**Kick-off: untethered deep-water survey submersible**

Our marine institute maps the seabed in the deep ocean. Towed gear is slow to turn and cannot stop over a find. We need a battery-powered survey submersible that dives, works and returns without a cable. We will build two a year for our own expeditions.

**The work**
- It works at 6,000 m in sea water.
- It surveys for six hours at 1.5 m/s. The supply is 48 V, to suit our chargers, and the rated draw is 1,500 W.
- It carries 20 kg of instruments: side-scan sonar, camera and lamp, Doppler log, water probe, obstacle sonar, navigation and radio.
- It must stop, hold over a target and turn on the spot.
- If power fails, it must come up unaided and send its position for at least three days.

**The ship**
- Deck space is 3.6 m by 1.0 m. Mass in air may be 700 kg at most.
- The crane has a two-leg sling, whose shackles have 19 mm pins. The lifting points must be 1,600 mm apart. The legs lean up to 30° from plumb, and a swell can double the load, including any water still aboard.
- A recovery line hooks on at the bow. The hook needs a 50 mm opening. Its snatch reaches 6 kN and may lead 30° upward.
- Nothing may release or start by itself on deck or on the crane, with or without power.

**Service**
- At sea, an outside instrument must be exchanged without opening any sealed space.
- Ballast must be adjustable from outside after launch trials.

**Who builds it**
We are a small machine shop with a few fitters. We will make no moulds or dies for two vehicles a year, and pieces should be of a size that two people can carry.

---

Sizes are in mm: x forward from the stern, y to port, z up from the thrust line.

**What the brief fixes**

Depth means about 600 bar. I rate the vehicle at 595 kg and allow about 270 kg of trapped water, so the crane lifts 8.5 kN. Doubled by the swell, that is 8.5 kN upward on each lifting point, or 9.8 kN along a leg leaning 30°. Each point is proofed at 17 kN.

**1. Foam carries the vehicle, not the pressure hull**

A 200/165 aluminium tube displaces 32 kg of sea water per metre and weighs 28 kg. Only 4 kg is left for its contents. Epoxy syntactic foam of 0.55 g/cm³ bears 610 bar and lifts about 0.47 kg per litre, so the hull is foam blocks round an open frame and floods freely. A thin fairing would need a mould and lift nothing.

The body is 600 wide and 625 high. Its lobes meet in creases level with the frame's top and bottom, so the seams between flanks, back and belly lie in the creases. Back, flank and belly blocks stop 1 short of their end seams.

**2. Four small housings**

One housing with battery modules of 158 side by side needs a bore of at least 316. At the same wall ratio it is 383 outside, and the frame is 320 high. Four tubes of 200 lie in pairs instead: two for batteries, two for electronics.

- Material: 7075-T6, hard anodised, yield 460 MPa.
- At the 166 mouths, hoop stress is 2 × 60 × 100² / (100² − 83²) = 386 MPa, or 334 von Mises. At a 750 bar test that becomes 418.
- All port caps face one gap amidships. Between bosses it is 240 − 46 − 54 = 140. Connectors take 36 a side, which leaves 68 for bending cables.

**3. Frame and lifting path**

Four 6061 rails of 20 × 45 join four cross frames, a stern spider and a bow frame, all of 20 plate. Foam is too weak to take the sling, so the load runs from post to yoke to rails.

- Yoke, titanium grade 2, 80 × 30: 17,000 × 280 / 4 over a net section of 49.5 × 30 gives 160 MPa, or about 170 with the dowel hole taken off.
- Post, titanium grade 2, 40 diameter: the 4.9 kN side pull acts 191 above the start of its thickening. That gives 149 MPa in bending and 7 in tension. Yield is 275.
- Rails: the fore post stands between a cross frame and the bow frame, 715 apart. As a simple beam, each upper rail sees 8,500 × 420 × 295 / 715 / 6,750 = 218 MPa at the proof load, before its tapped holes are taken off. At the yoke's M10 holes it is 3,507 × 392 / 3,950 = 348 MPa, and 6061-T6 yields at about 240. So the cross tunnel's collars tie each upper rail to the lower one, with screws 5 aft and 11 ahead of the post. Alone, the upper rail would rise 5.8 there. I allow 0.4 for the give of collar and screws under the same load, which leaves the upper rail (5.8 + 0.4) / (2 × 5.8 + 0.4) = 0.52 of it. With 10 MPa for bending between the screws of yoke and collar, that is 348 × 0.52 + 10 = 191 MPa. A single M6 screw by the post would see 8,500 × 0.48 / 20.1 = 203 MPa in shear, so each corner there has two.
- A tow beam on two knees carries the titanium eye.

**4. Thrusters steer**

Rudder force falls with speed squared: at 0.1 m/s it is 1/225 of that at 1.5 m/s. Four stern thrusters therefore steer by differences in thrust, and two tunnel thrusters near the bow push up, down and sideways. The stern propellers turn in opposite-handed pairs.

The stern pods lean 15° to follow the tapering tail. A level pod would have its inner side at radius 154 at x 328, where the cone is 160.

A dry pod fails: its 72/64 case would see 572 MPa. The pods are oil-filled, and a 27 N spring keeps the oil about 26 kPa above the sea.

| Axis | Needs | Has |
|---|---|---|
| Stern thruster | 77 W, 0.8 N m at 900 rpm | 2 N m |
| Upright tunnel | 29 N of thrust; 35 W ideal | 1 N m at 2,000 rpm, 209 W |
| Antenna arm | about 1.2 N m when level | 4 N m, self-locking worm |
| Ballast latch | 2 × 0.3 × 167 N = 100 N of friction, as the pin rubs on hanger and body; the spring must beat that to open, so shutting takes over 2 × 100 N | 200 N to shut and 250 at its peak; unless they are net of the spring, the 200 falls short and the 250 allows a spring of only 100 to 150 N; the order must name the spring's force, and a shutting force above spring and friction together; its spring is to be tested |

The stern figure assumes a drag coefficient of 0.3 on 0.295 m² for hull, fins, posts and aerials, so 102 N, and 50% propeller efficiency. At the clip groove of 9 the shaft sees 21 MPa at 3 N m. Two 6001 bearings take the thrust.

**5. Diving and returning on weights**

Pumping ballast against 600 bar costs energy and fails with the supply. Two steel weights of 19.6 kg do the work. I estimate the vehicle 14 kg heavy with both, 3 kg light after the first drops, and 20 kg light after the second.

A spring opens each latch when power is lost. On deck a hand-set safety pin carries the weight. The latch pin shares its bore and pushes it out when closing, and no dive starts until both end switches report.

Lead plates on three trim bars, up to six on each, set weight and pitch from below.

**6. Power, cables and aerials**

- Eight modules of 48 V and 13 Ah give 5.0 kWh. Propulsion takes 153 W / 0.5 / 0.8 = 383 W and the control side 144 W. I budget 600 W, which is 3.6 kWh in six hours.
- The 24 V for contactor coil, antenna arm and latches passes through a safety plug, which can be worked under water. While it is out, thrusters and arm are dead and the latches stay open. In the coil's circuit alone it would leave the arm live on deck.
- Two oil-filled junction boxes, fed by hose from a compensator, gather most of the instrument leads. Leads end in outside plugs, so a block comes off with its instruments.
- Stern cables run through channels in the tail cone, the spider and the tail core.
- A beacon battery of 50 Wh backs up the radio unit, which then works through its fixed aerials. A folding arm raises the modem aerial.

**7. Sea water and shrinkage**

- Foam shrinks 0.7% at depth. Over the longest diagonal between a block's bolts, 608, that is 4.3, or 2.1 at each end. M8 bolts in 13 holes have 2.5 a side.
- Disc springs under the instrument nuts follow the foam.
- Threads and countersinks in the frame stay bare, so the screws bond it to zinc anodes.

**Making two a year**

- Foam blocks: sawn and milled. Flat backs suit clamping, and several shapes serve both sides when turned.
- Frames, tow eye, trim bars: laser-cut plate, holes drilled in jigs.
- Rails and yokes: sawn bar, drilled.
- Housings, caps, posts, pod parts: turned.
- Junction boxes and releases: milled acetal.
- Fins, propellers, clamps, sonar window: sintered PA12, as their curves would otherwise need moulds or long milling.
- Tunnel liners: sawn PVC pipe.
- Weights: flame-cut steel.
- Bought: motors, actuators, instruments, battery modules, connectors, valves, seals, bearings, anodes, lead and screws.

**Putting it together**

1. Screw the starboard rails to the cross frames. Add boxes and releases, then the port rails and, under the upper one, the depth sensor.
2. Add spider, bow frame, towing gear, tunnels, log plate, trim bars and yokes.
3. Bolt on tail cone and core. Close and vacuum-test the housings, and strap them in from the sides.
4. Fit fins with their thrusters. A fin later comes off with only the tail block ahead of it removed.
5. Lay cables; fill and bleed the oil spaces.
6. Bolt on the foam with its instruments. The blocks over the boxes follow those whose leads end there.
7. Fit trim lead, hang the weights and set the safety pins.

**Check against the brief**

| Target | Verdict |
|---|---|
| 6,000 m | Tubes have 460 / (334 × 610 / 600) = 1.35 on yield; caps, about 360 MPa by estimate, and bought connectors are to be pressure-tested, the caps only after a closer stress calculation, as 750 bar brings them to 360 × 750 / 600 = 450 of 460; the connectors, the charging socket, the depth sensor and the cases of radio unit and beacon battery are bought for 700 bar, as 600 would fall short of the 610 or so that sea water gives at 6,000 m; the foam is bought for 610; the orders for the other outside instruments, such as camera, lamp and log, name no depth yet and must do so |
| Six hours at 1.5 m/s | To be tested; 28% of the energy is in reserve |
| 48 V, 1,500 W | Met; six thrusters at rating, 1,173 / 0.8 = 1,466 W, would pass 1,500 W by about 110 W with the control side's 144 W on top, so the controller holds the thrusters together to 1,500 − 144 = 1,356 W |
| 20 kg of instruments | Met; 17.3 kg fitted, and taking out lead makes room for the other 2.7 |
| 3.6 × 1.0 m | Met; 3.19 × 0.864 |
| 700 kg | 595 kg rated; to be weighed |
| Sling, 1,600 apart, 19 shackle pins | Spacing met at 1,600 and pins by eyes of 22; by the sums the post sees 156 MPa of 275, and the rails under the fore post 191 of 240; to be proof-loaded |
| Bow line, 6 kN, 50 opening | Opening met at 58; screws under 5 kN by estimate, to be proof-loaded |
| Stop, hold and turn on the spot | To be tested; in a hold the upright tunnel's 29 N acts near the bow, and the thrust with which the upper and lower stern pods keep the vehicle level is still to be worked out |
| Unaided return | To be tested; the latch spring must beat the pin's friction |
| Three days of signals | 50 Wh / 0.5 W = 100 h; to be tested |
| Safe on deck | Met while the safety plug is out, as thrusters, antenna arm and latches then have no supply; for the weights at recovery, not yet met. It goes in only when the vehicle hangs in the water, and comes out before the lift. At launch the safety pins carry the weights while the latches stay open. At recovery a weight still aboard would hang on a powered latch, so both must be dropped before lifting: any weight on a latch drops as the plug is drawn, if the latch spring beats the pin's friction. A weight on a pin that sticks could fall from the crane, so this need stays open: each release must get a second pin, which can be set by hand while the latch is shut. Until then a launch broken off once the latches have shut costs both |
| Exchange without opening spaces | Met; the depth sensor stands under a rail, on a lead, as one screwed into a housing's cap would open it when exchanged; the sounders, and the window in front of the obstacle sonar, must be cut out of their sealant |
| Outside trim | Met; from below, three plates of 2.64 kg can come off and 15 more go on |
| Two a year, no moulds, pieces for two people | Met; no made piece weighs over 25 kg |

Weak spots I accept:
- Only 14.4 kg of lead can come out. A heavier build needs more foam or lighter drop weights.
- Sling legs flatter than 30° from plumb need a spreader.
- Being 3 kg light costs a steady 29 N while hovering.
- The log plate sits on two round dowels, so an occasional plate will need fitting by hand.
- The inertial unit's housing is keyed to the frame at one end only. Its heading must be calibrated after each removal.

design.py (build123d, millimetres) builds the pieces and their assembly, and ends with product, the parts list, where each made piece names the folder of its shop programs. Part 1 of 4:

FILE: design.py
"""Deep-water survey vehicle: lobes of syntactic foam on an open frame, four pressure housings, six oil-filled thrusters.

The sizes run x forward from the stern, y to port and z up from the thrust line; WORLD stands the vehicle with its bow toward -y.
It floods freely.
"""

import math
from collections import namedtuple
from functools import cache

from build123d import *


# ---- Hull
AXIS_Z = 432  # the thrust line above the tip of the lower fin
HALF_BEAM, CROWN_Z = 300, 370
KEEL_Z = -255
CREASE_Y, CREASE_Z = 176, 160  # where the lobes meet
STRIP_Y = 113  # seam between the middle strip and the cheeks and shoulders
EDGE = 6  # the belly's edges end upright, not feathered
SEAM = 1  # every block ends so far short of its seam
STERN_X, TAIL_X, NOSE_X = 430, 900, 2865
TOP_SEAMS = (TAIL_X, 1490, 2200, NOSE_X)
SHOULDER_SEAM = 1670
SIDE_SEAMS = (TAIL_X, 1290, TOP_SEAMS[1], 1880, 2290, NOSE_X)
BELLY_SEAMS = (TAIL_X, 1560, 2200, NOSE_X)
# Trim in the sea, with foam of 0.55 g/cm3: 14 kg heavy with both weights, 3 kg light and level without the descent weight, 20 kg light without either.
# x, half width, top, bottom, how far the creases have faded (0 to 1)
NOSE_ROWS = [(NOSE_X, HALF_BEAM, CROWN_Z, KEEL_Z, 0), (2915, 298, 369, -254, 0.03), (2962, 292, 364, -250, 0.11), (3008, 281, 355, -245, 0.3),
             (3054, 262, 340, -236, 0.55), (3096, 234, 316, -222, 0.8), (3131, 197, 283, -201, 0.95), (3156, 156, 243, -175, 1),
             (3174, 114, 192, -141, 1), (3185, 72, 130, -98, 1), (3190, 30, 58, -44, 1)]
NOSE_FULLNESS = (2.1, 3.2)  # above and below the thrust line; 2 is an ellipse
# x, half width at the crease, half width of the flank, top, bottom
TAIL_ROWS = [(STERN_X + SEAM, 176, 218, 216, -216), (525, 181, 247, 246, -230), (620, 182, 271, 277, -242), (715, 180, 288, 308, -250),
             (810, 178, 297, 340, -254), (TAIL_X - SEAM, CREASE_Y, HALF_BEAM, CROWN_Z, KEEL_Z)]
CONE_ROWS = [(0, 200, 2.7), (-290, 60, 2)]  # x, half width, fullness
POST_X = (950, 2550)
TUNNEL_X = (2310, 2485)  # upright, athwartships
LINER_D, LINER_WALL, LINER_HOLE = 125, 4, 130
SLOT_X, SLOT = (935, 2790), (30, 130, 12)  # drain slots in the flanks
VENT_X, VENT_D = (1420, 2797), 24  # air vents in the back; the aft one is also the way to the upper box's bleed plug
SIDE_VENTS, ARM_VENT_Y, ARM_VENT_D = ((1300, 105), (2290, 95)), -65, 12  # x and y of a pair in each back block; one over the arm's actuator
SWITCH_X = 1830
SONAR_X, SONAR_LENGTH, SONAR_Y, SONAR_Z = 1220, 480, 205, -88  # side-scan arrays and the corner of their rebates
SONAR_SEAT, SONAR_CABLE_X = 236, 1335
TROUGH_X, TROUGH, TROUGH_Z = 2015, (230, 96, 20), 315
TOW_Z = (235, 265)
WINDOW, WINDOW_X, WINDOW_Z = (296, 88, 40), 3090, -88
WINDOW_FRONT, WINDOW_SWEEP, WINDOW_CROWN, WINDOW_WALL = 3196, 300, 110, 5
PIVOT = (2760, -140, 300)  # of the antenna arm
ARM_WELL, ARM_WELL_Z = (130, 90, 15), 270
REST_X, REST_Z, REST, REST_SEAT, BRACKET = 2340, 270, (30, 34, 48), 14, 3
ARM_BOLT_X, ARM_MOTOR_D, ARM_MOTOR_Y, ARM_SHAFT, ARM_OFFSET, ARM_D, ARM_LENGTH = (2712, 2795), 36, -121, 16, 22, 20, 450
COAX_Y, COAX_WAY, ARM_LEAD_WAY = -113, 18, 20  # both holes pass the plugs of their leads
POST_D, POST_TOP, POST_EYE, POST_EYE_Z, POST_THREAD, POST_PITCH, POST_DOWEL = 40, 570, 22, 546, 30, 2, 23  # the eye takes a 19 shackle pin
POST_ROOT = ((60, 210), (46, 270), (POST_D, 355))  # diameter and z, as the post thickens toward its yoke inside the foam
SLING_LEAN = 30  # the most that a leg of the sling may lean from plumb
EYE_X, EYE_R, EYE_HOLE, EYE_WIDTH, EYE_ROOT, EYE_PLATE, EYE_BOLT_X = 3192, 48, 58, 150, 3085, 15, 3108
MAST_D, MAST_TOP = 35, 596

# ---- Frame
RAIL_Y, RAIL_Z = (130, 150), (115, CREASE_Z)  # inner and outer faces
RAIL_MID = sum(RAIL_Y) / 2
PLATE = 20  # spider, cross frames, bow frame and knees
FRAME_X = (800, 1200, 1610, 2130)
TUBE_Y, TUBE_D, TUBE_BORE, INNER_BORE = 120, 200, 166, 165
PAD, PAD_LIP, PAD_SQUEEZE, STRAP, STRAP_WIDTH, STRAP_Z, STRAP_FOOT = 4, 5, 1.2, 3, 20, 127, 139
FRAME_BOLT_Z, FLANK_BOLT_Z, CROSS_BOLT_Z = 148, 124, 137
HOLLOW_R = 112  # in the flanks, for the housings
BOLT_WELL, BOLT_HOLE, BOLT_GRIP = 24, 13, 40  # the foam bolts have room for the blocks to shrink 0.7% at depth
SKID_Y, SKID, SKID_Z, SKID_X = 95, (25, 45), -218, (1120, 2210)  # on deck the skids lie on the ship's cradle, and the lower fin hangs clear behind it
HANGER_FLANGE, HANGER_LIFT = (44, 5), 0.5  # a weight that is lifted so far, until the flange meets the release, has its eye in line with the pins
WEIGHT_X, WEIGHT, WEIGHT_PLAY = (1995, 1745), (225, 140, 80), 4  # ascent, descent; 20 kg each
WEIGHT_Z = -CREASE_Z - HANGER_LIFT - HANGER_FLANGE[1]  # top face
HANDLE, HANDLE_Y, HANDLE_WELL = (8, 63), -123, (44, 48, 11)  # of each safety pin, drawn out; a finger reaches it beside the starboard skid
INSERT = (20, 25)
BOW_X = NOSE_X - PLATE  # aft face of the bow frame, where the rails end
YOKE, YOKE_BOLT, YOKE_ROOM = (80, 300, 30), 28, 44  # 160 MPa at the proof load
KNEE, KNEE_Y, KNEE_TOE, KNEE_BOLT_X, KNEE_BOLT_Z = 95, 56, 30, (45, 80), (50, 80)  # under the tow beam; screws from its corner
COLLAR, COLLAR_BOLT = (170, 300, 12), 60  # the plates that carry the tunnels
COLLAR_TIES = (COLLAR_BOLT, -COLLAR_BOLT, 76)  # the cross tunnel's collars also tie the upper rails to the lower ones, by the fore post
SPIDER_ARM, SPIDER_R, SPIDER_OPENING = 150, 255, 144
DRAIN_X = 2130  # the rest of the belly drains round the weights and trim plates
BOX, BOX_ROOM, BOX_X, BOX_BOLT, BOX_BOLT_Z = (120, 260, 40), (88, 204, 30), (1400, 2660), 35, 27  # junction boxes: upper amidships, lower in the bow
GASKET, GASKET_WIDTH, REBATE, LID, BOX_PORT_Y, BOX_PORT_Z = 2, 4, 1.6, 12, (-85, -51, -17, 17, 51, 85), 23
RELEASE, RELEASE_BOLT, PIN_D, PIN_STROKE, HANGER_D = (60, 260, 45), 21, 6, 15, 10
ANODE, ANODE_HEIGHT, RAIL_ANODE_X, RAIL_ANODE_Z = (52, -134), 16, (760, 2180), 134  # on each cross frame, and on the inner face of each rail
COMPENSATOR, RADIO, BEACON_BATTERY = (92, 120), (-88, 40), (-92, 120)  # on the bow frame
TRIM_BOLT, TRIM, TRIM_COUNT = (90, -85), (240, 100, 12), 2  # fixed lead on the bow frame
TRIM_X, TRIM_PLATES, TRIM_PLATE = (1060, 1250, 2660), (1, 0, 2), (140, 140, 12)  # lead in open pockets of the belly; each pair of studs takes up to six plates
TRIM_BAR, TRIM_STUD, TRIM_STUD_Y, LOG_PLATE, LOG_DOWEL, UNDER_BOLT = (60, 300, 8), 90, 45, (110, 300, 12), 42, 18  # under the lower rails

# ---- Pressure housings. Their z is 0 on the flange of the port cap and points out of it.
BATTERY_X, BATTERY_LENGTH = 1513, 704
ELECTRONICS_X, ELECTRONICS_LENGTH = 1273, 526
CAP_FLANGE, CAP_FLOOR, CAP_HOLLOW, CAP_CORNER, SPIGOT, CAP_BOLT_R, CAP_GROOVES = 32, -24, 65, 6, 42, 92, (-37, -29)
CAP_BOSS, DOME_TOP, DOME_WALL = {"battery": 46, "electronics": 54}, 66, 24
DOME_X = ELECTRONICS_X - ELECTRONICS_LENGTH - DOME_TOP - 3  # where the room for the aft domes ends
KEY_PIN, KEY_PIN_SEAT, KEY_PIN_Z = (8, 70), 7.98, 14  # two pull dowels, tight in the port rails and covered by foam, reach into the rim of the control housing's cap
PORT_R, PORT_GRID, PORT_ROW, PORT_THREAD, PORT_PITCH, PORT_STUD = 38, 32, 4, 11.11, 1.27, 11  # 7/16-20 UNF bulkhead connectors
CONNECTOR, NIPPLE, VALVE = 36, 20, 14  # how far they stand out
DEPTH_X, DEPTH_SENSOR = 1416, (18, 50)  # under the upper port rail, near the port that takes its lead
TEST_PORT, CAP_ANODE, LEAK_PROBE, LEAK_R = (51, -12), (24, -55), (20, 8, 3), 76.5
MODULE_D, MODULE, MODULE_COUNT, RACK_D, RACK_PLATE, RACK_Z, RACK_WAY, ROD_R, ROD = 158, 148, 4, 163, 4, -48, 24, 52, 660
# The tray's x runs from the floor of the cap; it begins on the end of the spigot.
TRAY_X, TRAY_WIDTH, TRAY_Y, TRAY_SHEET, TRAY_SIDE, TRAY_TAB, TRAY_DROP, TRAY_BOLT = (SPIGOT + CAP_FLOOR, 450), 136, -42, 2, 14, 14, 22, (44, 16)
TRAY_WAY, TRAY_WAY_D = (33, -50), 10  # the hole for the leak probe's lead
SHELF, SHELF_Z, SHELF_LEG, SHELF_BOLT, SHELF_DOWEL, UNIT_DOWEL = (92, 84, 6), 1, (10, 54, 11), (10, -4.5), (21, -3), 18  # the inertial unit's bracket, clear of the tray
DIAMOND_SHANK, DIAMOND_D, DIAMOND_LAND, DIAMOND_WAIST, DIAMOND_LEAD = 4.01, 3.95, 0.8, 2.8, 0.5  # the pin that clocks the inertial unit
DIAMOND_FLANGE, DIAMOND_WELL = (6, 1.5), (7, 1.7)  # its flange is shut in a counterbore under the unit
BOARD, BOARD_BOLT, BAYS, SPARE_BAY, SPARE_BOLT, FUSE_Y, STANDOFF = (110, 120, 1.6), (50, 55), (152, 268, 384), 63, 35, 56, 8
# The plugs on the boards, from each board's middle
POWER_PLUGS = {"feed": (-37, 52), "charge": (37, 52), "controller": (48, 31), "bow": (48, 15), "log": (48, 5), "inertial unit": (48, -5), "probe": (48, -15),
               "camera": (48, -25), "side-scan": (48, -35), "computer": (48, -45)}
CONTROL_PLUGS = {"feed": (-44, 38), "back bus": (-49, 19), "bow bus": (-49, -22), "CAN": (-49, -2), "depth": (-32, -54), "leak": (-16, -54), "alarm": (-4, -54), "safety": (36, -46),
                 "ascent latch": (46, 36), "descent latch": (46, 20), "antenna": (46, 4), "lamp": (46, -12), "contactor": (46, -28)}
DRIVER_PLUGS = {"feed": (46, 0), "motor A": (46, 35), "motor B": (46, -35), "Hall A": (-14, 54), "Hall B": (-14, -54), "CAN": (18, 55.5)}

# ---- Thrusters. Their z runs from the propeller's plane through the motor
POD_AT, POD_TILT, POD_D, POD_BORE = (110, 0, 190), 15, 72, 64
PROPELLER_D, TUNNEL_PROPELLER_D = 220, 113
HOUSING_Z, STATOR_Z, ROTOR_Z, SUPPORT_Z = (44, 184), (70, 160), (77, 153), (164, 212)
BEARING, BEARING_Z = (12, 28, 8), (48, 56, 164)  # 6001
RING_Z, POD_SCREW_Z, STRUT_Z, CONNECTOR_Z, FLAT_X = (57.5, 168), (50, 178), 188.5, 200, 34
THIRDS, CAP_ANGLES, CAP_R, CAP_SEAT, RETAINER_R, PLUG_ANGLES = (60, 180, 300), (45, 135, 225, 315), 30, 224, 20, (120, 240)
ELBOW, ELBOW_SPIGOT, ELBOW_BOLT, ANODE_Z, ANODE_WAY = (45, 20, 15), 10, 8.5, 198, {"Stern": (-1, 0, 0), "Tunnel": (0, -1, 0)}  # the connector lies flat along the pod
HUB, DRIVE_PIN_Z, KEY, KEY_Z, DIAPHRAGM = 14, 11, (5, 25), 95, 1.2
TUNNEL_PROPELLER_AT, PLUG_WAY, PLUG_WAY_Z = 150, 20, 134  # from the middle of the vehicle; the hole through which its lead is drawn out
UPRIGHT_LINER, CROSS_LINER = (-238, 352), (-280, 280)
FIN_X, FIN_PLATE, FIN_BOLT_R, FIN_NUT_X, CLAMP_Z, CLAMP_BOLTS = STERN_X - PLATE, 18, (172, 207), 30, (82, 152), (97, 137)  # the screws lie outside the tail core
FIN_FOOT, FIN_FOOT_R, FIN_TAPER, FIN_BOLT_Y, CHANNEL = (44, 48), (128, 240), 24, 15, (460, 78, 11)  # the foot stands in a channel of the tail cone
# radius, leading edge, trailing edge, thickness
FIN_ROWS = [(257, 426, 165, 17), (290, 422, 124, 16), (320, 412, 92, 15), (350, 396, 60, 14), (380, 366, 51, 12), (410, 322, 53, 10), (AXIS_Z, 262, 85, 7)]
# radius, chord, thickness
BLADE_ROWS = {PROPELLER_D: [(16, 26, 7), (40, 42, 5.5), (65, 52, 4.2), (90, 44, 3.2), (108, 20, 2.4)], TUNNEL_PROPELLER_D: [(16, 26, 7), (30, 38, 5), (43, 44, 4), (53, 36, 3)]}
BLADE_PITCH = {PROPELLER_D: 170, TUNNEL_PROPELLER_D: 90}
# Where the bolts of each row of blocks stand
TOP_BOLTS = (640, 840, 1060, 1300, 1530, 1630, 1765, 2105, 2285, 2620)
FLANK_BOLTS = (520, 740, 1040, 1250, 1400, 1540, 1810, 1920, 2225, 2320, 2478, 2760)
BELLY_BOLTS = (620, 840, 960, 1500, 1650, 2080, 2270, 2800)
CROWN_BOLT_Y = 80
STEM_BOLT_Y, STEM_BOLT_Z, STEM_GRIP = 86, (206, 70, 10), 130
CHEEK_BOLTS = ((3020, 178), (3088, 40), (2945, 40))
BROW_BOLTS = ((2980, 74), (2980, -74))
CONE_BOLT = 95
CORE_LENGTH, CORE_BOLT_Y, CORE_GRIP, CABLE_WAY, CABLE_WAY_Z = 298, 90, 105, 50, 95
FILLER_X, FILLER_BOLT_Y = (818, 1182), 90

# ---- Instruments let into the foam. Each is drawn on to its seat by a nut on its M20 x 1.5 stem, whose disc spring follows the foam as it shrinks.
# The nut's bore of 18.4 passes over the 16 plug of the lead.
# seat, the way it faces, diameter of its bed, foam under the seat, and from the stem to the two pegs that clock it, if its heading matters
Seat = namedtuple("Seat", "at way d grip pegs", defaults=(0,))
STEM_D, STEM_PITCH, NUT_WELL, GRIP, PEG = 20, 1.5, 44, 19, (8, 10)
UP, DOWN, PORT, STARBOARD, AHEAD, ASTERN = (0, 0, 1), (0, 0, -1), (0, 1, 0), (0, -1, 0), (1, 0, 0), (-1, 0, 0)


def heading(bearing, rise):
    """The unit vector so many degrees to port of ahead, and so many above the level."""
    b, r = math.radians(bearing), math.radians(rise)
    return (math.cos(r) * math.cos(b), math.cos(r) * math.sin(b), math.sin(r))


SEATS = {
    "dome": Seat((1580, 0, 355), UP, 82, GRIP),
    "probe": Seat((1965, 0, TROUGH_Z), UP, 0, GRIP, 25),
    "puck": Seat((2440, 0, 355), UP, 102, GRIP),
    "mast": Seat((2715, 0, 358), UP, 82, GRIP),
    "socket": Seat((2915, 0, 345), UP, 82, GRIP),
    "strobe": Seat((3052, 0, 318), heading(0, 68), 82, GRIP),
    "sonar": Seat((WINDOW_X, 0, -78), AHEAD, 0, GRIP, 70),
    "bow sounder": Seat((3162, 0, 35), AHEAD, 78, 0),  # the sounders have no stem, and are bedded in sealant
    "port sounder": Seat((3092, 186, -99), heading(35, -20), 78, 0),
    "starboard sounder": Seat((3092, -186, -99), heading(-35, -20), 78, 0),
    "switch": Seat((SWITCH_X, -280, 0), STARBOARD, 46, GRIP),
    "plug": Seat((SWITCH_X, 280, 0), PORT, 46, GRIP),
    "log": Seat((TUNNEL_X[1], 0, -CREASE_Z - LOG_PLATE[2]), DOWN, 140, LOG_PLATE[2], 40),  # on its own plate, clear of the foam
    "camera": Seat((1400, 0, -CREASE_Z - GRIP), DOWN, 82, GRIP, 25),
    "lamp": Seat((2790, 0, -CREASE_Z - GRIP), DOWN, 82, GRIP),
}
SOUNDER_WAY = (3044, -78, 18)  # x, z and size of the hole that takes the side sounders' leads and plugs into the stem


# ======================================================================= features

# A flat-bottomed recess: the middle of its floor, the way it opens, its diameter or (length, width, corner radius), how far it runs.
Recess = namedtuple("Recess", "at way size run", defaults=(700,))
# A drilled hole: its mouth, its direction, the drill, the depth of its full diameter, the thread and its depth, the countersink.
Drilled = namedtuple("Drilled", "at along d depth tap tap_depth sink", defaults=(0, 0, 0))
PITCH = {3: 0.5, 4: 0.7, 5: 0.8, 6: 1, 8: 1.25, 10: 1.5, 12: 1.75, 16: 2, 20: 2.5}
CLEARANCE = {3: 3.4, 4: 4.5, 5: 5.5, 6: 6.6, 8: 9, 10: 11, 12: 13}
COUNTERSINK = {4: 9.8, 6: 13.6, 8: 18.2}
STANDING = (Align.CENTER, Align.CENTER, Align.MIN)


def facing(at, way):
    """The plane at that point which faces that way. Its x runs lengthwise, or to port where it faces along the vehicle."""
    way = Vector(way).normalized()
    across = Vector(PORT if abs(way.X) > 0.99 else AHEAD)
    return Plane(tuple(at), across - way * across.dot(way), way)


def along(at, way, distance):
    return tuple(Vector(at) + Vector(way) * distance)


def opposite(way):
    return tuple(-v for v in way)


def round_about(radius, angles, z=0):
    return [(radius * math.cos(math.radians(a)), radius * math.sin(math.radians(a)), z) for a in angles]


def tapped(at, way, d, depth, through=False):
    """A tapped hole; a blind one is drilled three pitches deeper than its thread."""
    return Drilled(at, way, round(d - PITCH[d] + 0.01, 1), depth + 3 * PITCH[d], d, depth + 2 * PITCH[d] * through)


def port(at, way, wall):
    """7/16-20 UNF through a wall; a thick one is tapped only as far as the studs go."""
    return Drilled(at, way, 9.9, wall + 7, PORT_THREAD, wall + 4 if wall < 20 else 16)


def clear(at, way, d, depth, sunk=False):
    return Drilled(at, way, CLEARANCE[d], depth + 1, sink=COUNTERSINK[d] * sunk if sunk else 0)


def outline_of(size):
    with BuildSketch() as sketch:
        RectangleRounded(*size) if isinstance(size, tuple) else Circle(size / 2)
    return sketch.sketch


def sink(recesses):
    """Cuts the recesses in the piece that is being built."""
    for r in recesses:
        extrude(facing(r.at, r.way) * outline_of(r.size), r.run, dir=r.way, mode=Mode.SUBTRACT)


@cache
def drill_form(d, depth, tap, tap_depth, mouth):
    r = max(d, tap) / 2
    top = [(mouth / 2, -1), (mouth / 2, 0), (r, mouth / 2 - r)] if mouth else [(r, -1)]
    thread = [(r, tap_depth), (d / 2, tap_depth)] if tap else []
    with BuildPart() as form:
        revolve(section([(0, -1), *top, *thread, (d / 2, depth), (0, depth + 0.3 * d)]), Axis.Z)
    return form.part


def drill(holes):
    """Cuts the holes in the piece that is being built, threads at their major diameter."""
    add([facing(h.at, h.along) * drill_form(h.d, h.depth, h.tap, h.tap_depth, h.sink) for h in holes], mode=Mode.SUBTRACT)


def section(points, plane=Plane.XZ):
    """A closed outline. A third number is the radius of the arc that leads to that point: positive bulges to the right."""
    with BuildSketch(plane) as sketch:
        with BuildLine():
            for a, b in zip(points, [*points[1:], points[0]]):
                if math.dist(a[:2], b[:2]) > 1e-6:
                    RadiusArc(a[:2], b[:2], -b[2]) if len(b) > 2 else Line(a[:2], b[:2])
        make_face()
    return sketch.sketch


def shifted(recesses, x):
    """Recesses given in the vehicle's coordinates, for a block whose aft face lies at x."""
    return [r._replace(at=(r.at[0] - x, *r.at[1:])) for r in recesses]


def pegs(name):
    """In the instrument's own coordinates."""
    return [(side * SEATS[name].pegs, 0) for side in (1, -1) if SEATS[name].pegs]


def bed(name, well=700):
    """The bed of an instrument, the holes for its stem and pegs, and the well for its nut and cable."""
    at, way, d, grip, _ = SEATS[name]
    back = along(at, way, -grip)
    holes = [Recess(tuple(facing(at, way).from_local_coords((*peg, -PEG[1] - 2))), way, PEG[0] + 0.1, PEG[1] + 3) for peg in pegs(name)]
    return [Recess(at, way, d)] * bool(d) + [Recess(along(back, way, -1), way, STEM_D + 1, grip + 2), *holes] + [Recess(back, opposite(way), NUT_WELL, well)] * bool(well)


def within(places, start, end):
    return [x for x in places if start < x < end]


# A turned piece: its outside as (radius, z) from the low end up, its bores from each mouth inward, and its grooves (from, to, diameter).
Turned = namedtuple("Turned", "outside low high grooves", defaults=((), (), ()))


def spin(form):
    """Adds a turned form about z to the piece that is being built."""
    def to_axis(points):
        return section([(0, points[0][1]), *points, (0, points[-1][1])])

    revolve(to_axis(form.outside), Axis.Z)
    for bore in filter(None, (form.low, form.high)):
        revolve(to_axis(bore), Axis.Z, mode=Mode.SUBTRACT)
    for start, end, d in form.grooves:
        revolve(section([(d / 2, start), (d, start), (d, end), (d / 2, end)]), Axis.Z, mode=Mode.SUBTRACT)


def turned(form, holes=(), recesses=()):
    with BuildPart() as part:
        spin(form)
        sink(recesses)
        if holes:
            drill(holes)
    return part.part


def plate(outline, thickness, holes=()):
    with BuildPart() as part:
        extrude(outline, thickness, dir=UP)
        if holes:
            drill(holes)
    return part.part


def bar(size, holes):
    with BuildPart() as part:
        Box(*size, align=STANDING)
        drill(holes)
    return part.part


def steps(*rows):
    """The outside of a plain stepped round, from (diameter, from, to)."""
    return [(d / 2, z) for d, start, end in rows for z in (start, end)]


def radial(radius, angles, z):
    """Mouths on a cylinder about z, each with the way inward."""
    return [(at, (-at[0] / radius, -at[1] / radius, 0)) for at in round_about(radius, angles, z)]


# ======================================================================= the skin

def lobe_radius(half_chord, rise):
    return (half_chord ** 2 + rise ** 2) / (2 * rise)


def lobed_points(ease=20):
    """Points round the port half of the hull, from keel to crown; they keep ease away from the creases, which are rounded."""
    def arc(y, z, r, start, end, steps):
        return [(y + r * math.cos(start + (end - start) * k / steps), z + r * math.sin(start + (end - start) * k / steps)) for k in range(steps + 1)]

    flank, belly = lobe_radius(CREASE_Z, HALF_BEAM - CREASE_Y), lobe_radius(CREASE_Y, -KEEL_Z - CREASE_Z)
    flank_end, belly_end = math.asin(CREASE_Z / flank) - ease / flank, math.asin(CREASE_Y / belly) - ease / belly
    return (arc(0, KEEL_Z + belly, belly, -math.pi / 2, belly_end - math.pi / 2, 6) + arc(HALF_BEAM - flank, 0, flank, -flank_end, flank_end, 12)
            + arc(0, CROWN_Z - CREASE_Y, CREASE_Y, 0, math.pi / 2, 9))


def loop(points):
    return Face(Wire([Edge.make_spline(points, periodic=True, parameters=list(range(len(points) + 1)))]))


def nose_station(x, half, top, bottom, fade):
    points = []
    for y, z in lobed_points():
        u, v, n = y / HALF_BEAM, z / (CROWN_Z if z > 0 else -KEEL_Z), NOSE_FULLNESS[z < 0]
        swell = 1 + fade * ((abs(u) ** n + abs(v) ** n) ** (-1 / n) - 1)
        points.append(Vector(x - NOSE_X, u * swell * half, v * swell * (top if z > 0 else -bottom)))
    return loop(points + [Vector(p.X, -p.Y, p.Z) for p in points[-2:0:-1]])


@cache
def nose_skin():
    with BuildPart() as nose:
        loft([nose_station(*row) for row in NOSE_ROWS])
    return nose.part


def nose_slice(y, z):
    """The part of the nose between two widths and two heights."""
    with BuildPart() as part:
        add(nose_skin())
        with Locations((0, y[0], z[0])):
            Box(400, y[1] - y[0], z[1] - z[0], align=Align.MIN, mode=Mode.INTERSECT)
    return part.part


def flank_section(x, side, crease=CREASE_Y, half=HALF_BEAM):
    z, back = CREASE_Z - SEAM, side * RAIL_Y[1]
    with BuildSketch(Plane.YZ.offset(x)) as sketch:
        with BuildLine():
            ThreePointArc((side * crease, -z), (side * half, 0), (side * crease, z))
            Polyline((side * crease, z), (back, z), (back, -z), (side * crease, -z))
        make_face()
    return sketch.sketch


def belly_section(x, crease=CREASE_Y, keel=KEEL_Z):
    with BuildSketch(Plane.YZ.offset(x)) as sketch:
        with BuildLine():
            ThreePointArc((crease - 2, -CREASE_Z - EDGE), (0, keel), (2 - crease, -CREASE_Z - EDGE))
            Polyline((2 - crease, -CREASE_Z - EDGE), (2 - crease, -CREASE_Z), (crease - 2, -CREASE_Z), (crease - 2, -CREASE_Z - EDGE))
        make_face()
    return sketch.sketch


def back_section(x, crease=CREASE_Y, top=CROWN_Z):
    """Half an ellipse on two upright sides, which shorten toward the stern."""
    spring = CREASE_Z + (top - CREASE_Z) * (CROWN_Z - CREASE_Y - CREASE_Z) / (CROWN_Z - CREASE_Z)
    turns = [math.pi * k / 12 for k in range(13)]
    with BuildSketch(Plane.YZ.offset(x)) as sketch:
        with BuildLine():
            if x == 0 and top == CROWN_Z:
                ThreePointArc((crease, spring), (0, top), (-crease, spring))
            else:
                add(Edge.make_spline([(crease * math.cos(t), spring + (top - spring) * math.sin(t)) for t in turns], parameters=turns, scale=False,
                                     tangents=[(0, top - spring), (0, spring - top)]))
            Polyline((-crease, spring), (-crease, CREASE_Z), (crease, CREASE_Z), (crease, spring))
        make_face()
    return sketch.sketch


def cone_station(x, half, n):
    turns = [math.pi * k / 12 for k in range(24)]
    return loop([Vector(x, 0, 0) + Vector(0, math.cos(t), math.sin(t)) * half * (abs(math.cos(t)) ** n + abs(math.sin(t)) ** n) ** (-1 / n) for t in turns])


# ======================================================================= foam blocks
# Each has its origin on the thrust line, at its aft face, but the tail cone at its fore face. A Block is its smooth blank, what is cut into that, and its bolts.

Block = namedtuple("Block", "x blank recesses bolts")
Bolt = namedtuple("Bolt", "head way grip")


def bolt_through(blank, x, foot, way, grip):
    """A bolt whose hole leaves the block at foot. Its head lies down a well; on a steep skin in a scallop, which leaves no feather edge."""
    def skin(aside):
        start = Vector(foot) - Vector(x, 0, 0) + aside
        point, normal = max(blank.find_intersection_points(Axis(start, way)), key=lambda hit: (hit[0] - start).dot(Vector(way)))
        return (point - start).dot(Vector(way)), normal

    height, normal = skin(Vector())
    if normal.get_angle(Vector(way)) > 38:
        downhill = (normal - Vector(way) * normal.dot(Vector(way))).normalized()
        grip = round(skin(downhill * 0.35 * BOLT_WELL)[0])
    else:
        grip = min(grip, round(height) - 14)
    return Bolt(along(foot, way, grip), way, grip)


def bolt_hole(bolt):
    return Recess(along(bolt.head, bolt.way, 1), opposite(bolt.way), BOLT_HOLE, bolt.grip + 1)


def block(x, blank, feet, way, recesses=(), grip=BOLT_GRIP, others=()):
    """others: bolts that hold a fitting, and only pass through the block."""
    bolts = [bolt_through(blank, x, foot, way, grip) for foot in feet]
    return Block(x, blank, [*recesses, *(Recess(b.head, way, BOLT_WELL) for b in bolts), *map(bolt_hole, [*bolts, *others])], [*bolts, *others])


def carved(block):
    with BuildPart() as part:
        add(block.blank)
        sink(shifted(block.recesses, block.x))
    return part.part


def rail_bolts(places, start, end, way):
    """Feet of the bolts that hold a top or belly block to both rails."""
    return [(x, side * RAIL_MID, way[2] * CREASE_Z) for x in within(places, start, end) for side in (1, -1)]


def flank_bolts(start, end, side):
    return [(x, side * RAIL_Y[1], z) for x in within(FLANK_BOLTS, start, end) for z in (FLANK_BOLT_Z, -FLANK_BOLT_Z)]


def back_blank(start, end, y=(-CREASE_Y, CREASE_Y)):
    with BuildPart() as part:
        extrude(back_section(0), end - start - 2 * SEAM, dir=AHEAD)
        if y[0] > -CREASE_Y:
            split(bisect_by=facing((0, y[0], 0), PORT))
        if y[1] < CREASE_Y:
            split(bisect_by=facing((0, y[1], 0), STARBOARD))
    return part.part


def post_room(x):
    return [Recess((x, 0, CREASE_Z + YOKE_ROOM), DOWN, (YOKE[0] + 6, YOKE[1] + 26, 12)), Recess((x, 0, CREASE_Z + YOKE_ROOM - 1), UP, POST_D + 4),
            *(Recess((x, 0, top + 2), DOWN, d + 4) for (d, _), (_, top) in zip(POST_ROOT, POST_ROOT[1:]))]


def vents(number):
    x, y = SIDE_VENTS[number]
    return [Recess((*at, CREASE_Z), UP, VENT_D) for at in ((VENT_X[number], 0), (x, y), (x, -y))]


@cache
def aft_back():
    start, end = TOP_SEAMS[:2]
    lid_room = Recess((BOX_X[0], 0, CREASE_Z + 8), DOWN, (BOX[0] + 10, BOX[1] - 4, 11))
    return block(start + SEAM, back_blank(start, end), rail_bolts(TOP_BOLTS, start, end, UP), UP, post_room(POST_X[0]) + vents(0) + [lid_room])


@cache
def crown():
    start, end = TOP_SEAMS[1:3]
    feet = [(x, side * CROWN_BOLT_Y, CREASE_Z) for x in FRAME_X[2:] for side in (1, -1)]
    return block(start + SEAM, back_blank(start, end, (SEAM - STRIP_Y, STRIP_Y - SEAM)), feet, UP,
                 [Recess((TROUGH_X, 0, TROUGH_Z), UP, TROUGH)] + bed("dome") + bed("probe"), grip=104)


@cache
def shoulder(start, end):
    """Drawn to port; turned end for end it serves to starboard."""
    return block(start + SEAM, back_blank(start, end, (STRIP_Y + SEAM, CREASE_Y)), rail_bolts(TOP_BOLTS, start, end, UP)[::2], UP)


@cache
def fore_back():
    start, end = TOP_SEAMS[2:]
    x, y, z = PIVOT
    middle = (TUNNEL_X[0], 0, (CREASE_Z + CROWN_Z) / 2)
    recesses = post_room(POST_X[1]) + vents(1) + bed("puck") + bed("mast") + [Recess(along(middle, way, -1), way, LINER_HOLE) for way in (UP, DOWN)]
    recesses += [Recess((end, 0, TOW_Z[1] + SEAM), DOWN, (2 * PLATE + 4, 2 * STRIP_Y + 20, 12)),  # for the head of the bow frame
                 Recess((x - 12, y - 8, ARM_WELL_Z), UP, ARM_WELL), Recess((x, 10, z), STARBOARD, ARM_MOTOR_D + 2), Recess((x, ARM_VENT_Y, z), UP, ARM_VENT_D),
                 Recess((x, -5, z), DOWN, ARM_LEAD_WAY), Recess((ARM_BOLT_X[0], COAX_Y, ARM_WELL_Z + 1), DOWN, COAX_WAY),  # for the arm's two cables
                 Recess((REST_X, y - 12, REST_Z), UP, (REST[0] + 2, 80, 11))]
    seats = [(bolt, ARM_WELL_Z + BRACKET) for bolt in ARM_BOLT_X] + [(REST_X, REST_Z + REST_SEAT)]
    return block(start + SEAM, back_blank(start, end), rail_bolts(TOP_BOLTS, start, end, UP), UP, recesses,
                 others=[Bolt((bolt, y, seat), UP, seat - CREASE_Z) for bolt, seat in seats])


@cache
def flank(number, side=1):
    """One of the five blocks of a side lobe, counted from the stern; side 1 is port. The forward three are turned over for starboard."""
    start, end = SIDE_SEAMS[number - 1:number + 1]
    out, inward = (0, side, 0), (0, -side, 0)
    with BuildPart() as blank:
        extrude(flank_section(0, side), end - start - 2 * SEAM, dir=AHEAD)
        if number < 5:
            extrude(facing((0, side * TUBE_Y, 0), AHEAD) * outline_of(2 * HOLLOW_R), end - start, dir=AHEAD, mode=Mode.SUBTRACT)
    recesses = [Recess((x, side * (RAIL_Y[1] + 24), z), inward, (STRAP_WIDTH + 12, 62, 11)) for x in within(FRAME_X, start, end) for z in (115, -115)]  # strap feet
    recesses += [Recess((x, side * (HALF_BEAM - 100), 0), out, SLOT) for x in within(SLOT_X, start, end)]
    if number < 3:
        recesses += [Recess((SONAR_X, side * SONAR_Y, SONAR_Z - 60), out, (SONAR_LENGTH + 24, 120, 11))]
    if number == 2:
        recesses += [Recess((SONAR_CABLE_X, side * (SONAR_Y + 1), SONAR_Z - 7), inward, (26, 40, 11))]
    if number == 3:
        recesses += bed("plug")
    if number == 5:
        middle = (TUNNEL_X[1], side * (RAIL_Y[1] + HALF_BEAM) / 2, 0)
        recesses += [Recess(along(middle, way, -1), way, LINER_HOLE) for way in (out, inward)] + [Recess((SLOT_X[1], side * (HALF_BEAM - 99), 0), inward, SLOT)]
    feet = flank_bolts(start, end, side)
    shared = [foot for foot in feet if foot[2] < 0 and foot[0] in sonar_bolts()]
    return block(start + SEAM, blank.part, [foot for foot in feet if foot not in shared], out, recesses,
                 others=[Bolt((x, side * SONAR_SEAT, z), out, SONAR_SEAT - RAIL_Y[1]) for x, _, z in shared])


def sonar_bolts():
    return within(FLANK_BOLTS, SONAR_X - SONAR_LENGTH / 2, SONAR_X + SONAR_LENGTH / 2)


@cache
def belly(number):
    start, end = BELLY_SEAMS[number - 1:number + 1]
    with BuildPart() as blank:
        extrude(belly_section(0), end - start - 2 * SEAM, dir=AHEAD)
    recesses = [Recess((sum(SKID_X) / 2, side * SKID_Y, SKID_Z), DOWN, (SKID_X[1] - SKID_X[0] + 24, SKID[0] + 1, 11)) for side in (1, -1)]
    recesses += [Recess((x, side * SKID_Y, SKID_Z - 1), UP, BOLT_HOLE) for x in within(FRAME_X, start, end) for side in (1, -1)]
    recesses += [Recess((x, side * 40, -CREASE_Z), DOWN, 30) for x in within([DRAIN_X], start, end) for side in (1, -1)]
    recesses += [Recess((x, HANDLE_Y, -CREASE_Z), DOWN, HANDLE_WELL) for x in within(WEIGHT_X, start, end)]
    recesses += [r for name in ("camera", "lamp") if start < SEATS[name].at[0] < end for r in bed(name, well=0)]
    roomy = lambda size, r: (size[0] + 2 * WEIGHT_PLAY, size[1] + 2 * WEIGHT_PLAY, r)
    for places, opening, under in ((WEIGHT_X, roomy(WEIGHT, 17), None), (TRIM_X, roomy(TRIM_PLATE, 11), TRIM_BAR), (TUNNEL_X[:1], LINER_HOLE, None), (SEATS["log"].at[:1], SEATS["log"].d, LOG_PLATE)):
        for x in within(places, start, end):
            recesses += [Recess((x, 0, -CREASE_Z), DOWN, opening)] + ([Recess((x, 0, -CREASE_Z - under[2] - SEAM), UP, roomy(under, 11))] if under else [])
    return block(start + SEAM, blank.part, rail_bolts(BELLY_BOLTS, start, end, DOWN), DOWN, recesses)


@cache
def tail(where):
    """The top, the bottom or the port flank of the tail. The starboard flank is the port one turned over."""
    start = TAIL_ROWS[0][0]
    shape = {"top": lambda x, crease, half, top, bottom: back_section(x - start, crease, top),
             "bottom": lambda x, crease, half, top, bottom: belly_section(x - start, crease, bottom),
             "flank": lambda x, crease, half, top, bottom: flank_section(x - start, 1, crease, half)}[where]
    with BuildPart() as blank:
        loft([shape(*row) for row in TAIL_ROWS])
    if where == "top":
        return block(start, blank.part, rail_bolts(TOP_BOLTS, start, TAIL_X, UP), UP)
    if where == "bottom":
        return block(start, blank.part, rail_bolts(BELLY_BOLTS, start, TAIL_X, DOWN), DOWN, [Recess((720, y, -CREASE_Z), DOWN, 30) for y in (40, -40)])
    return block(start, blank.part, flank_bolts(start, TAIL_X, 1), PORT,
                 [Recess((TAIL_X, TUBE_Y + HOLLOW_R - 1, 0), STARBOARD, (2 * (TAIL_X - DOME_X), TUBE_D + 16, 40)),
                  Recess((FRAME_X[0], RAIL_Y[1] + 14, 0), STARBOARD, (STRAP_WIDTH + 12, 292, 11))])


def cone_bolts():
    return [(FIN_X, y, z) for y in (CONE_BOLT, -CONE_BOLT) for z in (CONE_BOLT, -CONE_BOLT)]


@cache
def tail_cone():
    with BuildPart() as blank:
        loft([cone_station(*row) for row in CONE_ROWS])
    return block(FIN_X, blank.part, cone_bolts(), ASTERN, [Recess((FIN_X - 70, 0, 0), AHEAD, (*size, CHANNEL[2])) for size in (CHANNEL[:2], CHANNEL[1::-1])])  # for fins and cables


@cache
def tail_core():
    with BuildPart() as blank:
        Box(CORE_LENGTH, 2 * RAIL_Y[0] - 4, 2 * CREASE_Z - 4, align=(Align.MIN, Align.CENTER, Align.CENTER))
    return block(STERN_X, blank.part, [(STERN_X, y, 0) for y in (CORE_BOLT_Y, -CORE_BOLT_Y)], AHEAD,
                 [Recess((STERN_X + CORE_LENGTH / 2 - way[0], 0, 0), way, CABLE_WAY) for way in (AHEAD, ASTERN)]
                 + [Recess((DOME_X, y, 0), AHEAD, TUBE_D + 2 * PAD) for y in (TUBE_Y, -TUBE_Y)], CORE_GRIP)


@cache
def filler():
    """Hangs under the aft yoke, between the electronics housings, and lifts the heavy stern."""
    start, end = FILLER_X
    with BuildPart() as blank:
        Box(end - start, 2 * TUBE_Y, CREASE_Z, align=(Align.MIN, Align.CENTER, Align.MIN))
        for y in (TUBE_Y, -TUBE_Y):
            extrude(facing((0, y, 0), AHEAD) * outline_of(TUBE_D + 2 * PAD), end - start, dir=AHEAD, mode=Mode.SUBTRACT)
    return block(start, blank.part, [(POST_X[0], y, CREASE_Z) for y in (FILLER_BOLT_Y, -FILLER_BOLT_Y)], DOWN, [Recess((POST_X[0], 0, CREASE_Z - 42), UP, 58)])


def window_room():
    return Recess((WINDOW_X, 0, WINDOW_Z), AHEAD, (WINDOW[0] + 1, WINDOW[1] + 1, WINDOW[2] + 0.5))


def sounder_bed(name, deep):
    at, way, d = SEATS[name][:3]
    return [Recess(at, way, d), Recess(along(at, way, -deep), way, 24)]


@cache
def cheek(side):
    face, out = side * (STRIP_Y + SEAM), (0, side, 0)
    recesses = [window_room(), *sounder_bed("port sounder" if side > 0 else "starboard sounder", 80), Recess((SOUNDER_WAY[0], side * 152, SOUNDER_WAY[1]), opposite(out), SOUNDER_WAY[2])]
    return block(NOSE_X, nose_slice(sorted((face, side * 400)), (-400, 400)), [(x, face, z) for x, z in CHEEK_BOLTS], out, recesses, grip=84)


@cache
def brow():
    z = TOW_Z[1]
    return block(NOSE_X, nose_slice((SEAM - STRIP_Y, STRIP_Y - SEAM), (z, 400)), [(x, y, z) for x, y in BROW_BOLTS], UP, bed("socket") + bed("strobe"))


@cache
def stem():
    at = SEATS["bow sounder"].at
    recesses = [window_room(), *bed("sonar"), Recess(at, AHEAD, SEATS["bow sounder"].d), *(Recess(along((NOSE_X + 160, 0, at[2]), way, -1), way, 26) for way in (AHEAD, ASTERN)),
                Recess((NOSE_X + 60, 0, 70), ASTERN, (90, 380, 15)),  # cable way
                Recess((NOSE_X + KNEE + 2, 0, TOW_Z[0]), ASTERN, (2 * KNEE_Y + PLATE + 6, 2 * KNEE + 20, 15))]  # for the knees
    for side in (1, -1):
        recesses += [Recess((x, side * (STRIP_Y + SEAM - INSERT[1]), z), (0, side, 0), INSERT[0] + 0.2) for x, z in CHEEK_BOLTS]
        recesses += [Recess((SOUNDER_WAY[0], 0, SOUNDER_WAY[1]), (0, side, 0), SOUNDER_WAY[2])]
    return block(NOSE_X, nose_slice((SEAM - STRIP_Y, STRIP_Y - SEAM), (-400, TOW_Z[0] - SEAM)),
                 [(NOSE_X, side * STEM_BOLT_Y, z) for z in STEM_BOLT_Z for side in (1, -1)], AHEAD, recesses, STEM_GRIP)


def make_aft_back():
    return carved(aft_back())


def make_crown():
    return carved(crown())


def make_short_shoulder():
    return carved(shoulder(TOP_SEAMS[1], SHOULDER_SEAM))


def make_long_shoulder():
    return carved(shoulder(SHOULDER_SEAM, TOP_SEAMS[2]))


def make_fore_back():
    return carved(fore_back())


def make_flank(number, side=1):
    return carved(flank(number, side))


def make_belly(number):
    return carved(belly(number))


def make_tail(where):
    return carved(tail(where))


def make_tail_cone():
    return carved(tail_cone())


def make_tail_core():
    return carved(tail_core())


def make_filler():
    return carved(filler())


def make_cheek(side):
    return carved(cheek(side))


def make_brow():
    return carved(brow())


def make_stem():
    return carved(stem())



# Threads and countersinks are left bare, so the countersunk screws bond each piece of the frame to the rails and their anodes.
RAIL = (BOW_X - STERN_X, RAIL_Y[1] - RAIL_Y[0], RAIL_Z[1] - RAIL_Z[0])
RAIL_MID_Z = sum(RAIL_Z) / 2
END_BOLT_Z = (STRAP_Z, FRAME_BOLT_Z)
BOX_Z = (CROSS_BOLT_Z - BOX_BOLT_Z, -CREASE_Z)  # undersides of the junction boxes
QUARTERS = [(side, level) for level in (1, -1) for side in (1, -1)]


def cross_bolts(level):
    """x and z of the M6 screws that pass through a rail into the junction boxes and releases."""
    k = level < 0
    releases = [(x + dx, -RAIL_MID_Z) for x in WEIGHT_X for dx in (RELEASE_BOLT, -RELEASE_BOLT)]
    return [(BOX_X[k] + dx, BOX_Z[k] + BOX_BOLT_Z) for dx in (BOX_BOLT, -BOX_BOLT)] + releases * k


def rail_anode_holes(side, level):
    return [tapped((x - STERN_X, -side * RAIL[1] / 2, level * (RAIL_ANODE_Z - RAIL_MID_Z)), (0, side, 0), 6, RAIL[1], True) for x in RAIL_ANODE_X]


def key_pin_hole(level):
    return Drilled((ELECTRONICS_X + KEY_PIN_Z - STERN_X, 0, level * RAIL[2] / 2), (0, 0, -level), KEY_PIN_SEAT, RAIL[2] + 2, sink=KEY_PIN[0] + 1)


def rail_holes(side, level):
    """The rail's origin is the middle of its aft end."""
    inward, sunk = (0, -side, 0), (0, 0, -level)
    beside = lambda x, z: (x - STERN_X, side * RAIL[1] / 2, z - level * RAIL_MID_Z)
    atop = lambda x: (x - STERN_X, 0, level * RAIL[2] / 2)
    holes = [clear(beside(x, level * z), inward, 8, RAIL[1], z == FRAME_BOLT_Z) for x in FRAME_X for z in END_BOLT_Z]
    holes += [tapped(beside(x, level * FLANK_BOLT_Z), inward, 8, RAIL[1], True) for x in FLANK_BOLTS]
    holes += [clear(beside(x, z), inward, 6, RAIL[1], True) for x, z in cross_bolts(level)]
    holes += [tapped(atop(x), sunk, 8, 23) for x in (TOP_BOLTS + (*ARM_BOLT_X, REST_X) * (side < 0) if level > 0 else BELLY_BOLTS)]
    holes += [tapped((x, 0, level * (z - RAIL_MID_Z)), way, 8, 18) for x, way in ((0, AHEAD), (RAIL[0], ASTERN)) for z in END_BOLT_Z]
    for dx in (1, -1):
        if level > 0:
            holes += [tapped(atop(x + dx * YOKE_BOLT), sunk, 10, 28) for x in POST_X] + [clear(atop(TUNNEL_X[0] + dx * COLLAR_BOLT), sunk, 6, RAIL[2], True)]
        else:
            holes += [tapped(atop(x + dx * UNDER_BOLT), sunk, 6, 19) for x in (*TRIM_X, SEATS["log"].at[0])]
            holes += [Drilled(atop(SEATS["log"].at[0] + dx * LOG_DOWEL), sunk, 6, 10)] * (side < 0)
    holes += [clear(beside(TUNNEL_X[1] + dx, level * RAIL_MID), inward, 6, RAIL[1], True) for dx in COLLAR_TIES]
    holes += [tapped((DEPTH_X - STERN_X, 0, -RAIL[2] / 2), UP, 8, 18)] * (side > 0 and level > 0)
    return holes + rail_anode_holes(side, level) + [key_pin_hole(level)] * (side > 0)


def make_rail(side, level):
    with BuildPart() as rail:
        Box(*RAIL, align=(Align.MIN, Align.CENTER, Align.CENTER))
        drill(rail_holes(side, level))
    return rail.part

# The plates that stand across the vehicle lie flat here: x to port, y up, z forward.

@cache
def cross_frame_outline():
    with BuildSketch() as outline:
        Rectangle(2 * RAIL_Y[0], 2 * CREASE_Z)
        with Locations((TUBE_Y + 50, 0), (-TUBE_Y - 50, 0)):
            SlotCenterToCenter(100, TUBE_D + 2 * PAD, mode=Mode.SUBTRACT)
        with Locations((0, CABLE_WAY_Z), (0, -CABLE_WAY_Z)):
            Circle(CABLE_WAY / 2, mode=Mode.SUBTRACT)
    return outline.sketch


def cross_frame_holes():
    mid = PLATE / 2
    return ([tapped((side * RAIL_Y[0], level * z, mid), (-side, 0, 0), 8, 20) for side, level in QUARTERS for z in END_BOLT_Z]
            + [tapped((side * y, level * CREASE_Z, mid), (0, -level, 0), 8, 24) for side in (1, -1) for y, level in ((CROWN_BOLT_Y, 1), (SKID_Y, -1))]
            + [tapped((*ANODE, PLATE), DOWN, 6, PLATE, True)])


def make_cross_frame():
    return plate(cross_frame_outline(), PLATE, cross_frame_holes())


@cache
def spider_outline():
    with BuildSketch() as outline:
        RectangleRounded(2 * RAIL_Y[1] + 16, 2 * CREASE_Z + 8, 10)
        RectangleRounded(2 * SPIDER_R, SPIDER_ARM, 5)
        RectangleRounded(SPIDER_ARM, 2 * SPIDER_R, 5)
        fillet([v for v in outline.vertices() if SPIDER_ARM / 2 in (round(abs(v.X), 3), round(abs(v.Y), 3)) and max(abs(v.X), abs(v.Y)) < 200], 10)
        Circle(SPIDER_OPENING / 2, mode=Mode.SUBTRACT)
    return outline.sketch


def rail_ends():
    return [(side * RAIL_MID, level * z) for side, level in QUARTERS for z in END_BOLT_Z]


def fin_bolts():
    return [(side * FIN_BOLT_Y, r) for r in FIN_BOLT_R for side in (1, -1)]


def spider_holes():
    return ([clear((y, z, 0), UP, 8, PLATE, True) for y, z in rail_ends()]
            + [clear(tuple(Vector(y, r, PLATE).rotate(Axis.Z, angle)), DOWN, 8, PLATE, True) for y, r in fin_bolts() for angle in range(0, 360, 90)]
            + [tapped((y, z, PLATE), DOWN, 8, PLATE, True) for _, y, z in [*cone_bolts(), (0, CORE_BOLT_Y, 0), (0, -CORE_BOLT_Y, 0)]])


def make_stern_spider():
    return plate(spider_outline(), PLATE, spider_holes())


TOW_BOLT_Y, TOW_MID = (-85, -55, 55, 85), sum(TOW_Z) / 2


@cache
def bow_frame_outline():
    with BuildSketch() as outline:
        Rectangle(2 * RAIL_Y[1], 2 * CREASE_Z)
        RectangleRounded(2 * (STRIP_Y - SEAM), TOW_Z[1], 5, align=(Align.CENTER, Align.MIN))
        with Locations((0, 105)):
            RectangleRounded(84, 190, 20, mode=Mode.SUBTRACT)
    return outline.sketch


def bow_frame_holes():
    taps = [(side * y, z, 8) for side in (1, -1) for y, z in [*((STEM_BOLT_Y, z) for z in STEM_BOLT_Z), TRIM_BOLT]] + [(*at, 8) for at in (COMPENSATOR, RADIO, BEACON_BATTERY)]
    towing = [(y, TOW_MID) for y in TOW_BOLT_Y] + [(side * KNEE_Y, TOW_Z[0] - z) for side in (1, -1) for z in KNEE_BOLT_Z]
    return ([clear((y, z, PLATE), DOWN, 8, PLATE, True) for y, z in rail_ends()] + [clear((y, z, 0), UP, 8, PLATE, True) for y, z in towing]
            + [tapped((y, z, PLATE), DOWN, d, PLATE, True) for y, z, d in taps])


def make_bow_frame():
    return plate(bow_frame_outline(), PLATE, bow_frame_holes())


TOW, EYE_BOLT_Y = TOW_Z[1] - TOW_Z[0], (-54, -18, 18, 54)


@cache
def tow_beam_outline():
    """From the bow frame to the skin of the nose."""
    y, corner, tip = STRIP_Y - SEAM, 3119 - NOSE_X, 3151 - NOSE_X
    with BuildSketch() as outline:
        with BuildLine():
            Polyline((corner, y), (0, y), (0, -y), (corner, -y))
            ThreePointArc((corner, -y), (tip, 0), (corner, y))
        make_face()
    return outline.sketch


def tow_beam_recesses():
    return [Recess((EYE_ROOT - NOSE_X + 60, 0, TOW - EYE_PLATE), UP, (120.6, EYE_WIDTH + 0.6, 11)), Recess((113, 0, 0), UP, (170, 76, 15))]


def tow_beam_holes():
    return ([tapped((0, y, TOW / 2), AHEAD, 8, 23) for y in TOW_BOLT_Y] + [tapped((x - NOSE_X, y, TOW), DOWN, 8, TOW, True) for x, y in BROW_BOLTS]
            + [tapped((EYE_BOLT_X - NOSE_X, y, TOW - EYE_PLATE), DOWN, 8, TOW - EYE_PLATE, True) for y in EYE_BOLT_Y]
            + [clear((x, side * KNEE_Y, TOW), DOWN, 8, TOW, True) for x in KNEE_BOLT_X for side in (1, -1)])


def make_tow_beam():
    with BuildPart() as beam:
        extrude(tow_beam_outline(), TOW, dir=UP)
        sink(tow_beam_recesses())
        drill(tow_beam_holes())
    return beam.part


def knee_outline():
    """From the corner between bow frame and beam: x forward, y up."""
    return section([(0, 0), (0, -KNEE), (KNEE_TOE, -KNEE), (KNEE, -KNEE_TOE), (KNEE, 0)], Plane.XY)


def knee_holes():
    return [tapped((x, 0, PLATE / 2), STARBOARD, 8, 23) for x in KNEE_BOLT_X] + [tapped((0, -z, PLATE / 2), AHEAD, 8, 23) for z in KNEE_BOLT_Z]


def make_tow_knee():
    """With two of them, a 6 kN snatch that leads 30 degrees upward puts under 5 kN on any screw."""
    return plate(knee_outline(), PLATE, knee_holes())


@cache
def eye_outline():
    root = EYE_ROOT - EYE_X
    with BuildSketch() as outline:
        with Locations((root, 0)):
            RectangleRounded(58, EYE_WIDTH, 12, align=(Align.MIN, Align.CENTER))
        Circle(EYE_R)
        corner = Vector(root + 46, EYE_WIDTH / 2 - 12)
        lean = math.atan2(corner.Y, corner.X) - math.acos((EYE_R - 12) / corner.length)
        out = Vector(math.cos(lean), math.sin(lean))
        a, b = corner + out * 12, out * EYE_R
        Polygon((a.X, a.Y), (a.X, -a.Y), (b.X, -b.Y), (b.X, b.Y), align=None)
        Circle(EYE_HOLE / 2, mode=Mode.SUBTRACT)
    return outline.sketch


def eye_holes():
    return [clear((EYE_BOLT_X - EYE_X, y, EYE_PLATE), DOWN, 8, EYE_PLATE, True) for y in EYE_BOLT_Y]


def make_tow_eye():
    return plate(eye_outline(), EYE_PLATE, eye_holes())


def yoke_holes():
    top = YOKE[2]
    return ([clear((dx * YOKE_BOLT, side * RAIL_MID, top), DOWN, 10, top) for dx, side in QUARTERS]
            + [tapped((0, y, 0), UP, 8, 22) for y in (FILLER_BOLT_Y, -FILLER_BOLT_Y)]
            + [Drilled((0, 0, top), DOWN, POST_THREAD + 0.5, top + 1), Drilled((POST_DOWEL, 0, top), DOWN, 4, 8)])


def make_yoke():
    return bar(YOKE, yoke_holes())


POST_FOOT = CREASE_Z + YOKE[2]
POST_HEIGHT, POST_THREAD_Z = POST_TOP - POST_FOOT, (-68, -26)
POST = Turned([(POST_THREAD / 2 - 2, POST_THREAD_Z[0]), (POST_THREAD / 2, POST_THREAD_Z[0] + 2), (POST_THREAD / 2, 0), (POST_ROOT[0][0] / 2, 0),
               *((d / 2, z - POST_FOOT) for d, z in POST_ROOT), (POST_D / 2, POST_HEIGHT - 12), (POST_D / 2 - 12, POST_HEIGHT, 12)],
              grooves=[(POST_THREAD_Z[1], POST_THREAD_Z[1] + 6, POST_THREAD - 1.5 * POST_PITCH)])


def post_flats():
    return [Recess((0, side * 11, POST_HEIGHT), (0, side, 0), (80, 110, 7)) for side in (1, -1)]


def post_holes():
    return [Drilled((0, -11, POST_EYE_Z - POST_FOOT), PORT, POST_EYE, 23), Drilled((POST_DOWEL, 0, 0), UP, 4.1, 10)]


def make_lifting_post():
    """A snatch of 8.5 kN a post, on a leg that leans 30 degrees, puts 155 MPa in the post and 130 in its stud; grade 2 yields at 275."""
    return turned(POST, post_holes(), post_flats())


@cache
def collar_outline():
    with BuildSketch() as outline:
        RectangleRounded(*COLLAR[:2], 6)
        Circle(LINER_D / 2 + 0.2, mode=Mode.SUBTRACT)
    return outline.sketch


def collar_holes():
    return [tapped((x, side * RAIL_MID, COLLAR[2]), DOWN, 6, COLLAR[2], True) for x in COLLAR_TIES for side in (1, -1)]


def make_tunnel_collar():
    return plate(collar_outline(), COLLAR[2], collar_holes())


# The log's plate and the trim bars lie with z = 0 against the rails, and z points down.

def under_holes(size):
    return [clear((dx * UNDER_BOLT, side * RAIL_MID, size[2]), DOWN, 6, size[2], True) for dx, side in QUARTERS]


LOG_DOWEL_HOLE = 6.05


def log_dowels(z):
    """Both stand in the starboard rail."""
    return [(dx * LOG_DOWEL, RAIL_MID, z) for dx in (1, -1)]


def log_plate_outline():
    return outline_of((*LOG_PLATE[:2], 8))


def log_plate_holes():
    t = LOG_PLATE[2]
    return (under_holes(LOG_PLATE) + [Drilled(at, UP, LOG_DOWEL_HOLE, t + 2, sink=7) for at in log_dowels(0)]
            + [Drilled((0, 0, t), DOWN, STEM_D + 1, t + 1)] + [Drilled((*peg, t), DOWN, PEG[0], t + 2, sink=PEG[0] + 1) for peg in pegs("log")])


def make_log_plate():
    """Dowels and pegs hold the Doppler log's heading to the frame within 0.1 degree."""
    return plate(log_plate_outline(), LOG_PLATE[2], log_plate_holes())


def trim_studs(z):
    return [(0, side * TRIM_STUD_Y, z) for side in (1, -1)]


def trim_bar_outline():
    return outline_of((*TRIM_BAR[:2], 8))


def trim_bar_holes():
    return under_holes(TRIM_BAR) + [tapped(at, DOWN, 8, TRIM_BAR[2], True) for at in trim_studs(TRIM_BAR[2])]


def make_trim_bar():
    return plate(trim_bar_outline(), TRIM_BAR[2], trim_bar_holes())


STRAP_R, STRAP_BEND, STRAP_KNEE = TUBE_D / 2 + PAD - PAD_SQUEEZE, 3, 44  # it wraps so many degrees to each side, and its legs run straight to the screws


def strap_flat():
    """The straight between the wrap and the bend of a foot."""
    knee = math.radians(STRAP_KNEE)
    return ((STRAP_R + STRAP + STRAP_BEND) * math.cos(knee) - STRAP_BEND - STRAP - RAIL_Y[1] + TUBE_Y) / math.sin(knee)


def strap_path():
    """On the middle of the sheet: the end of the wrap, the end of the straight, and the start of the foot."""
    out, r = Vector(1, 0).rotate(Axis.Z, STRAP_KNEE), STRAP_BEND + STRAP / 2
    wrap = out * (STRAP_R + STRAP / 2)
    straight = wrap + out.rotate(Axis.Z, 90) * strap_flat()
    return wrap, straight, straight + (out - Vector(1, 0)) * r


def strap_holes():
    return [clear((RAIL_Y[1] - TUBE_Y + STRAP, side * STRAP_Z, 0), ASTERN, 8, STRAP) for side in (1, -1)]
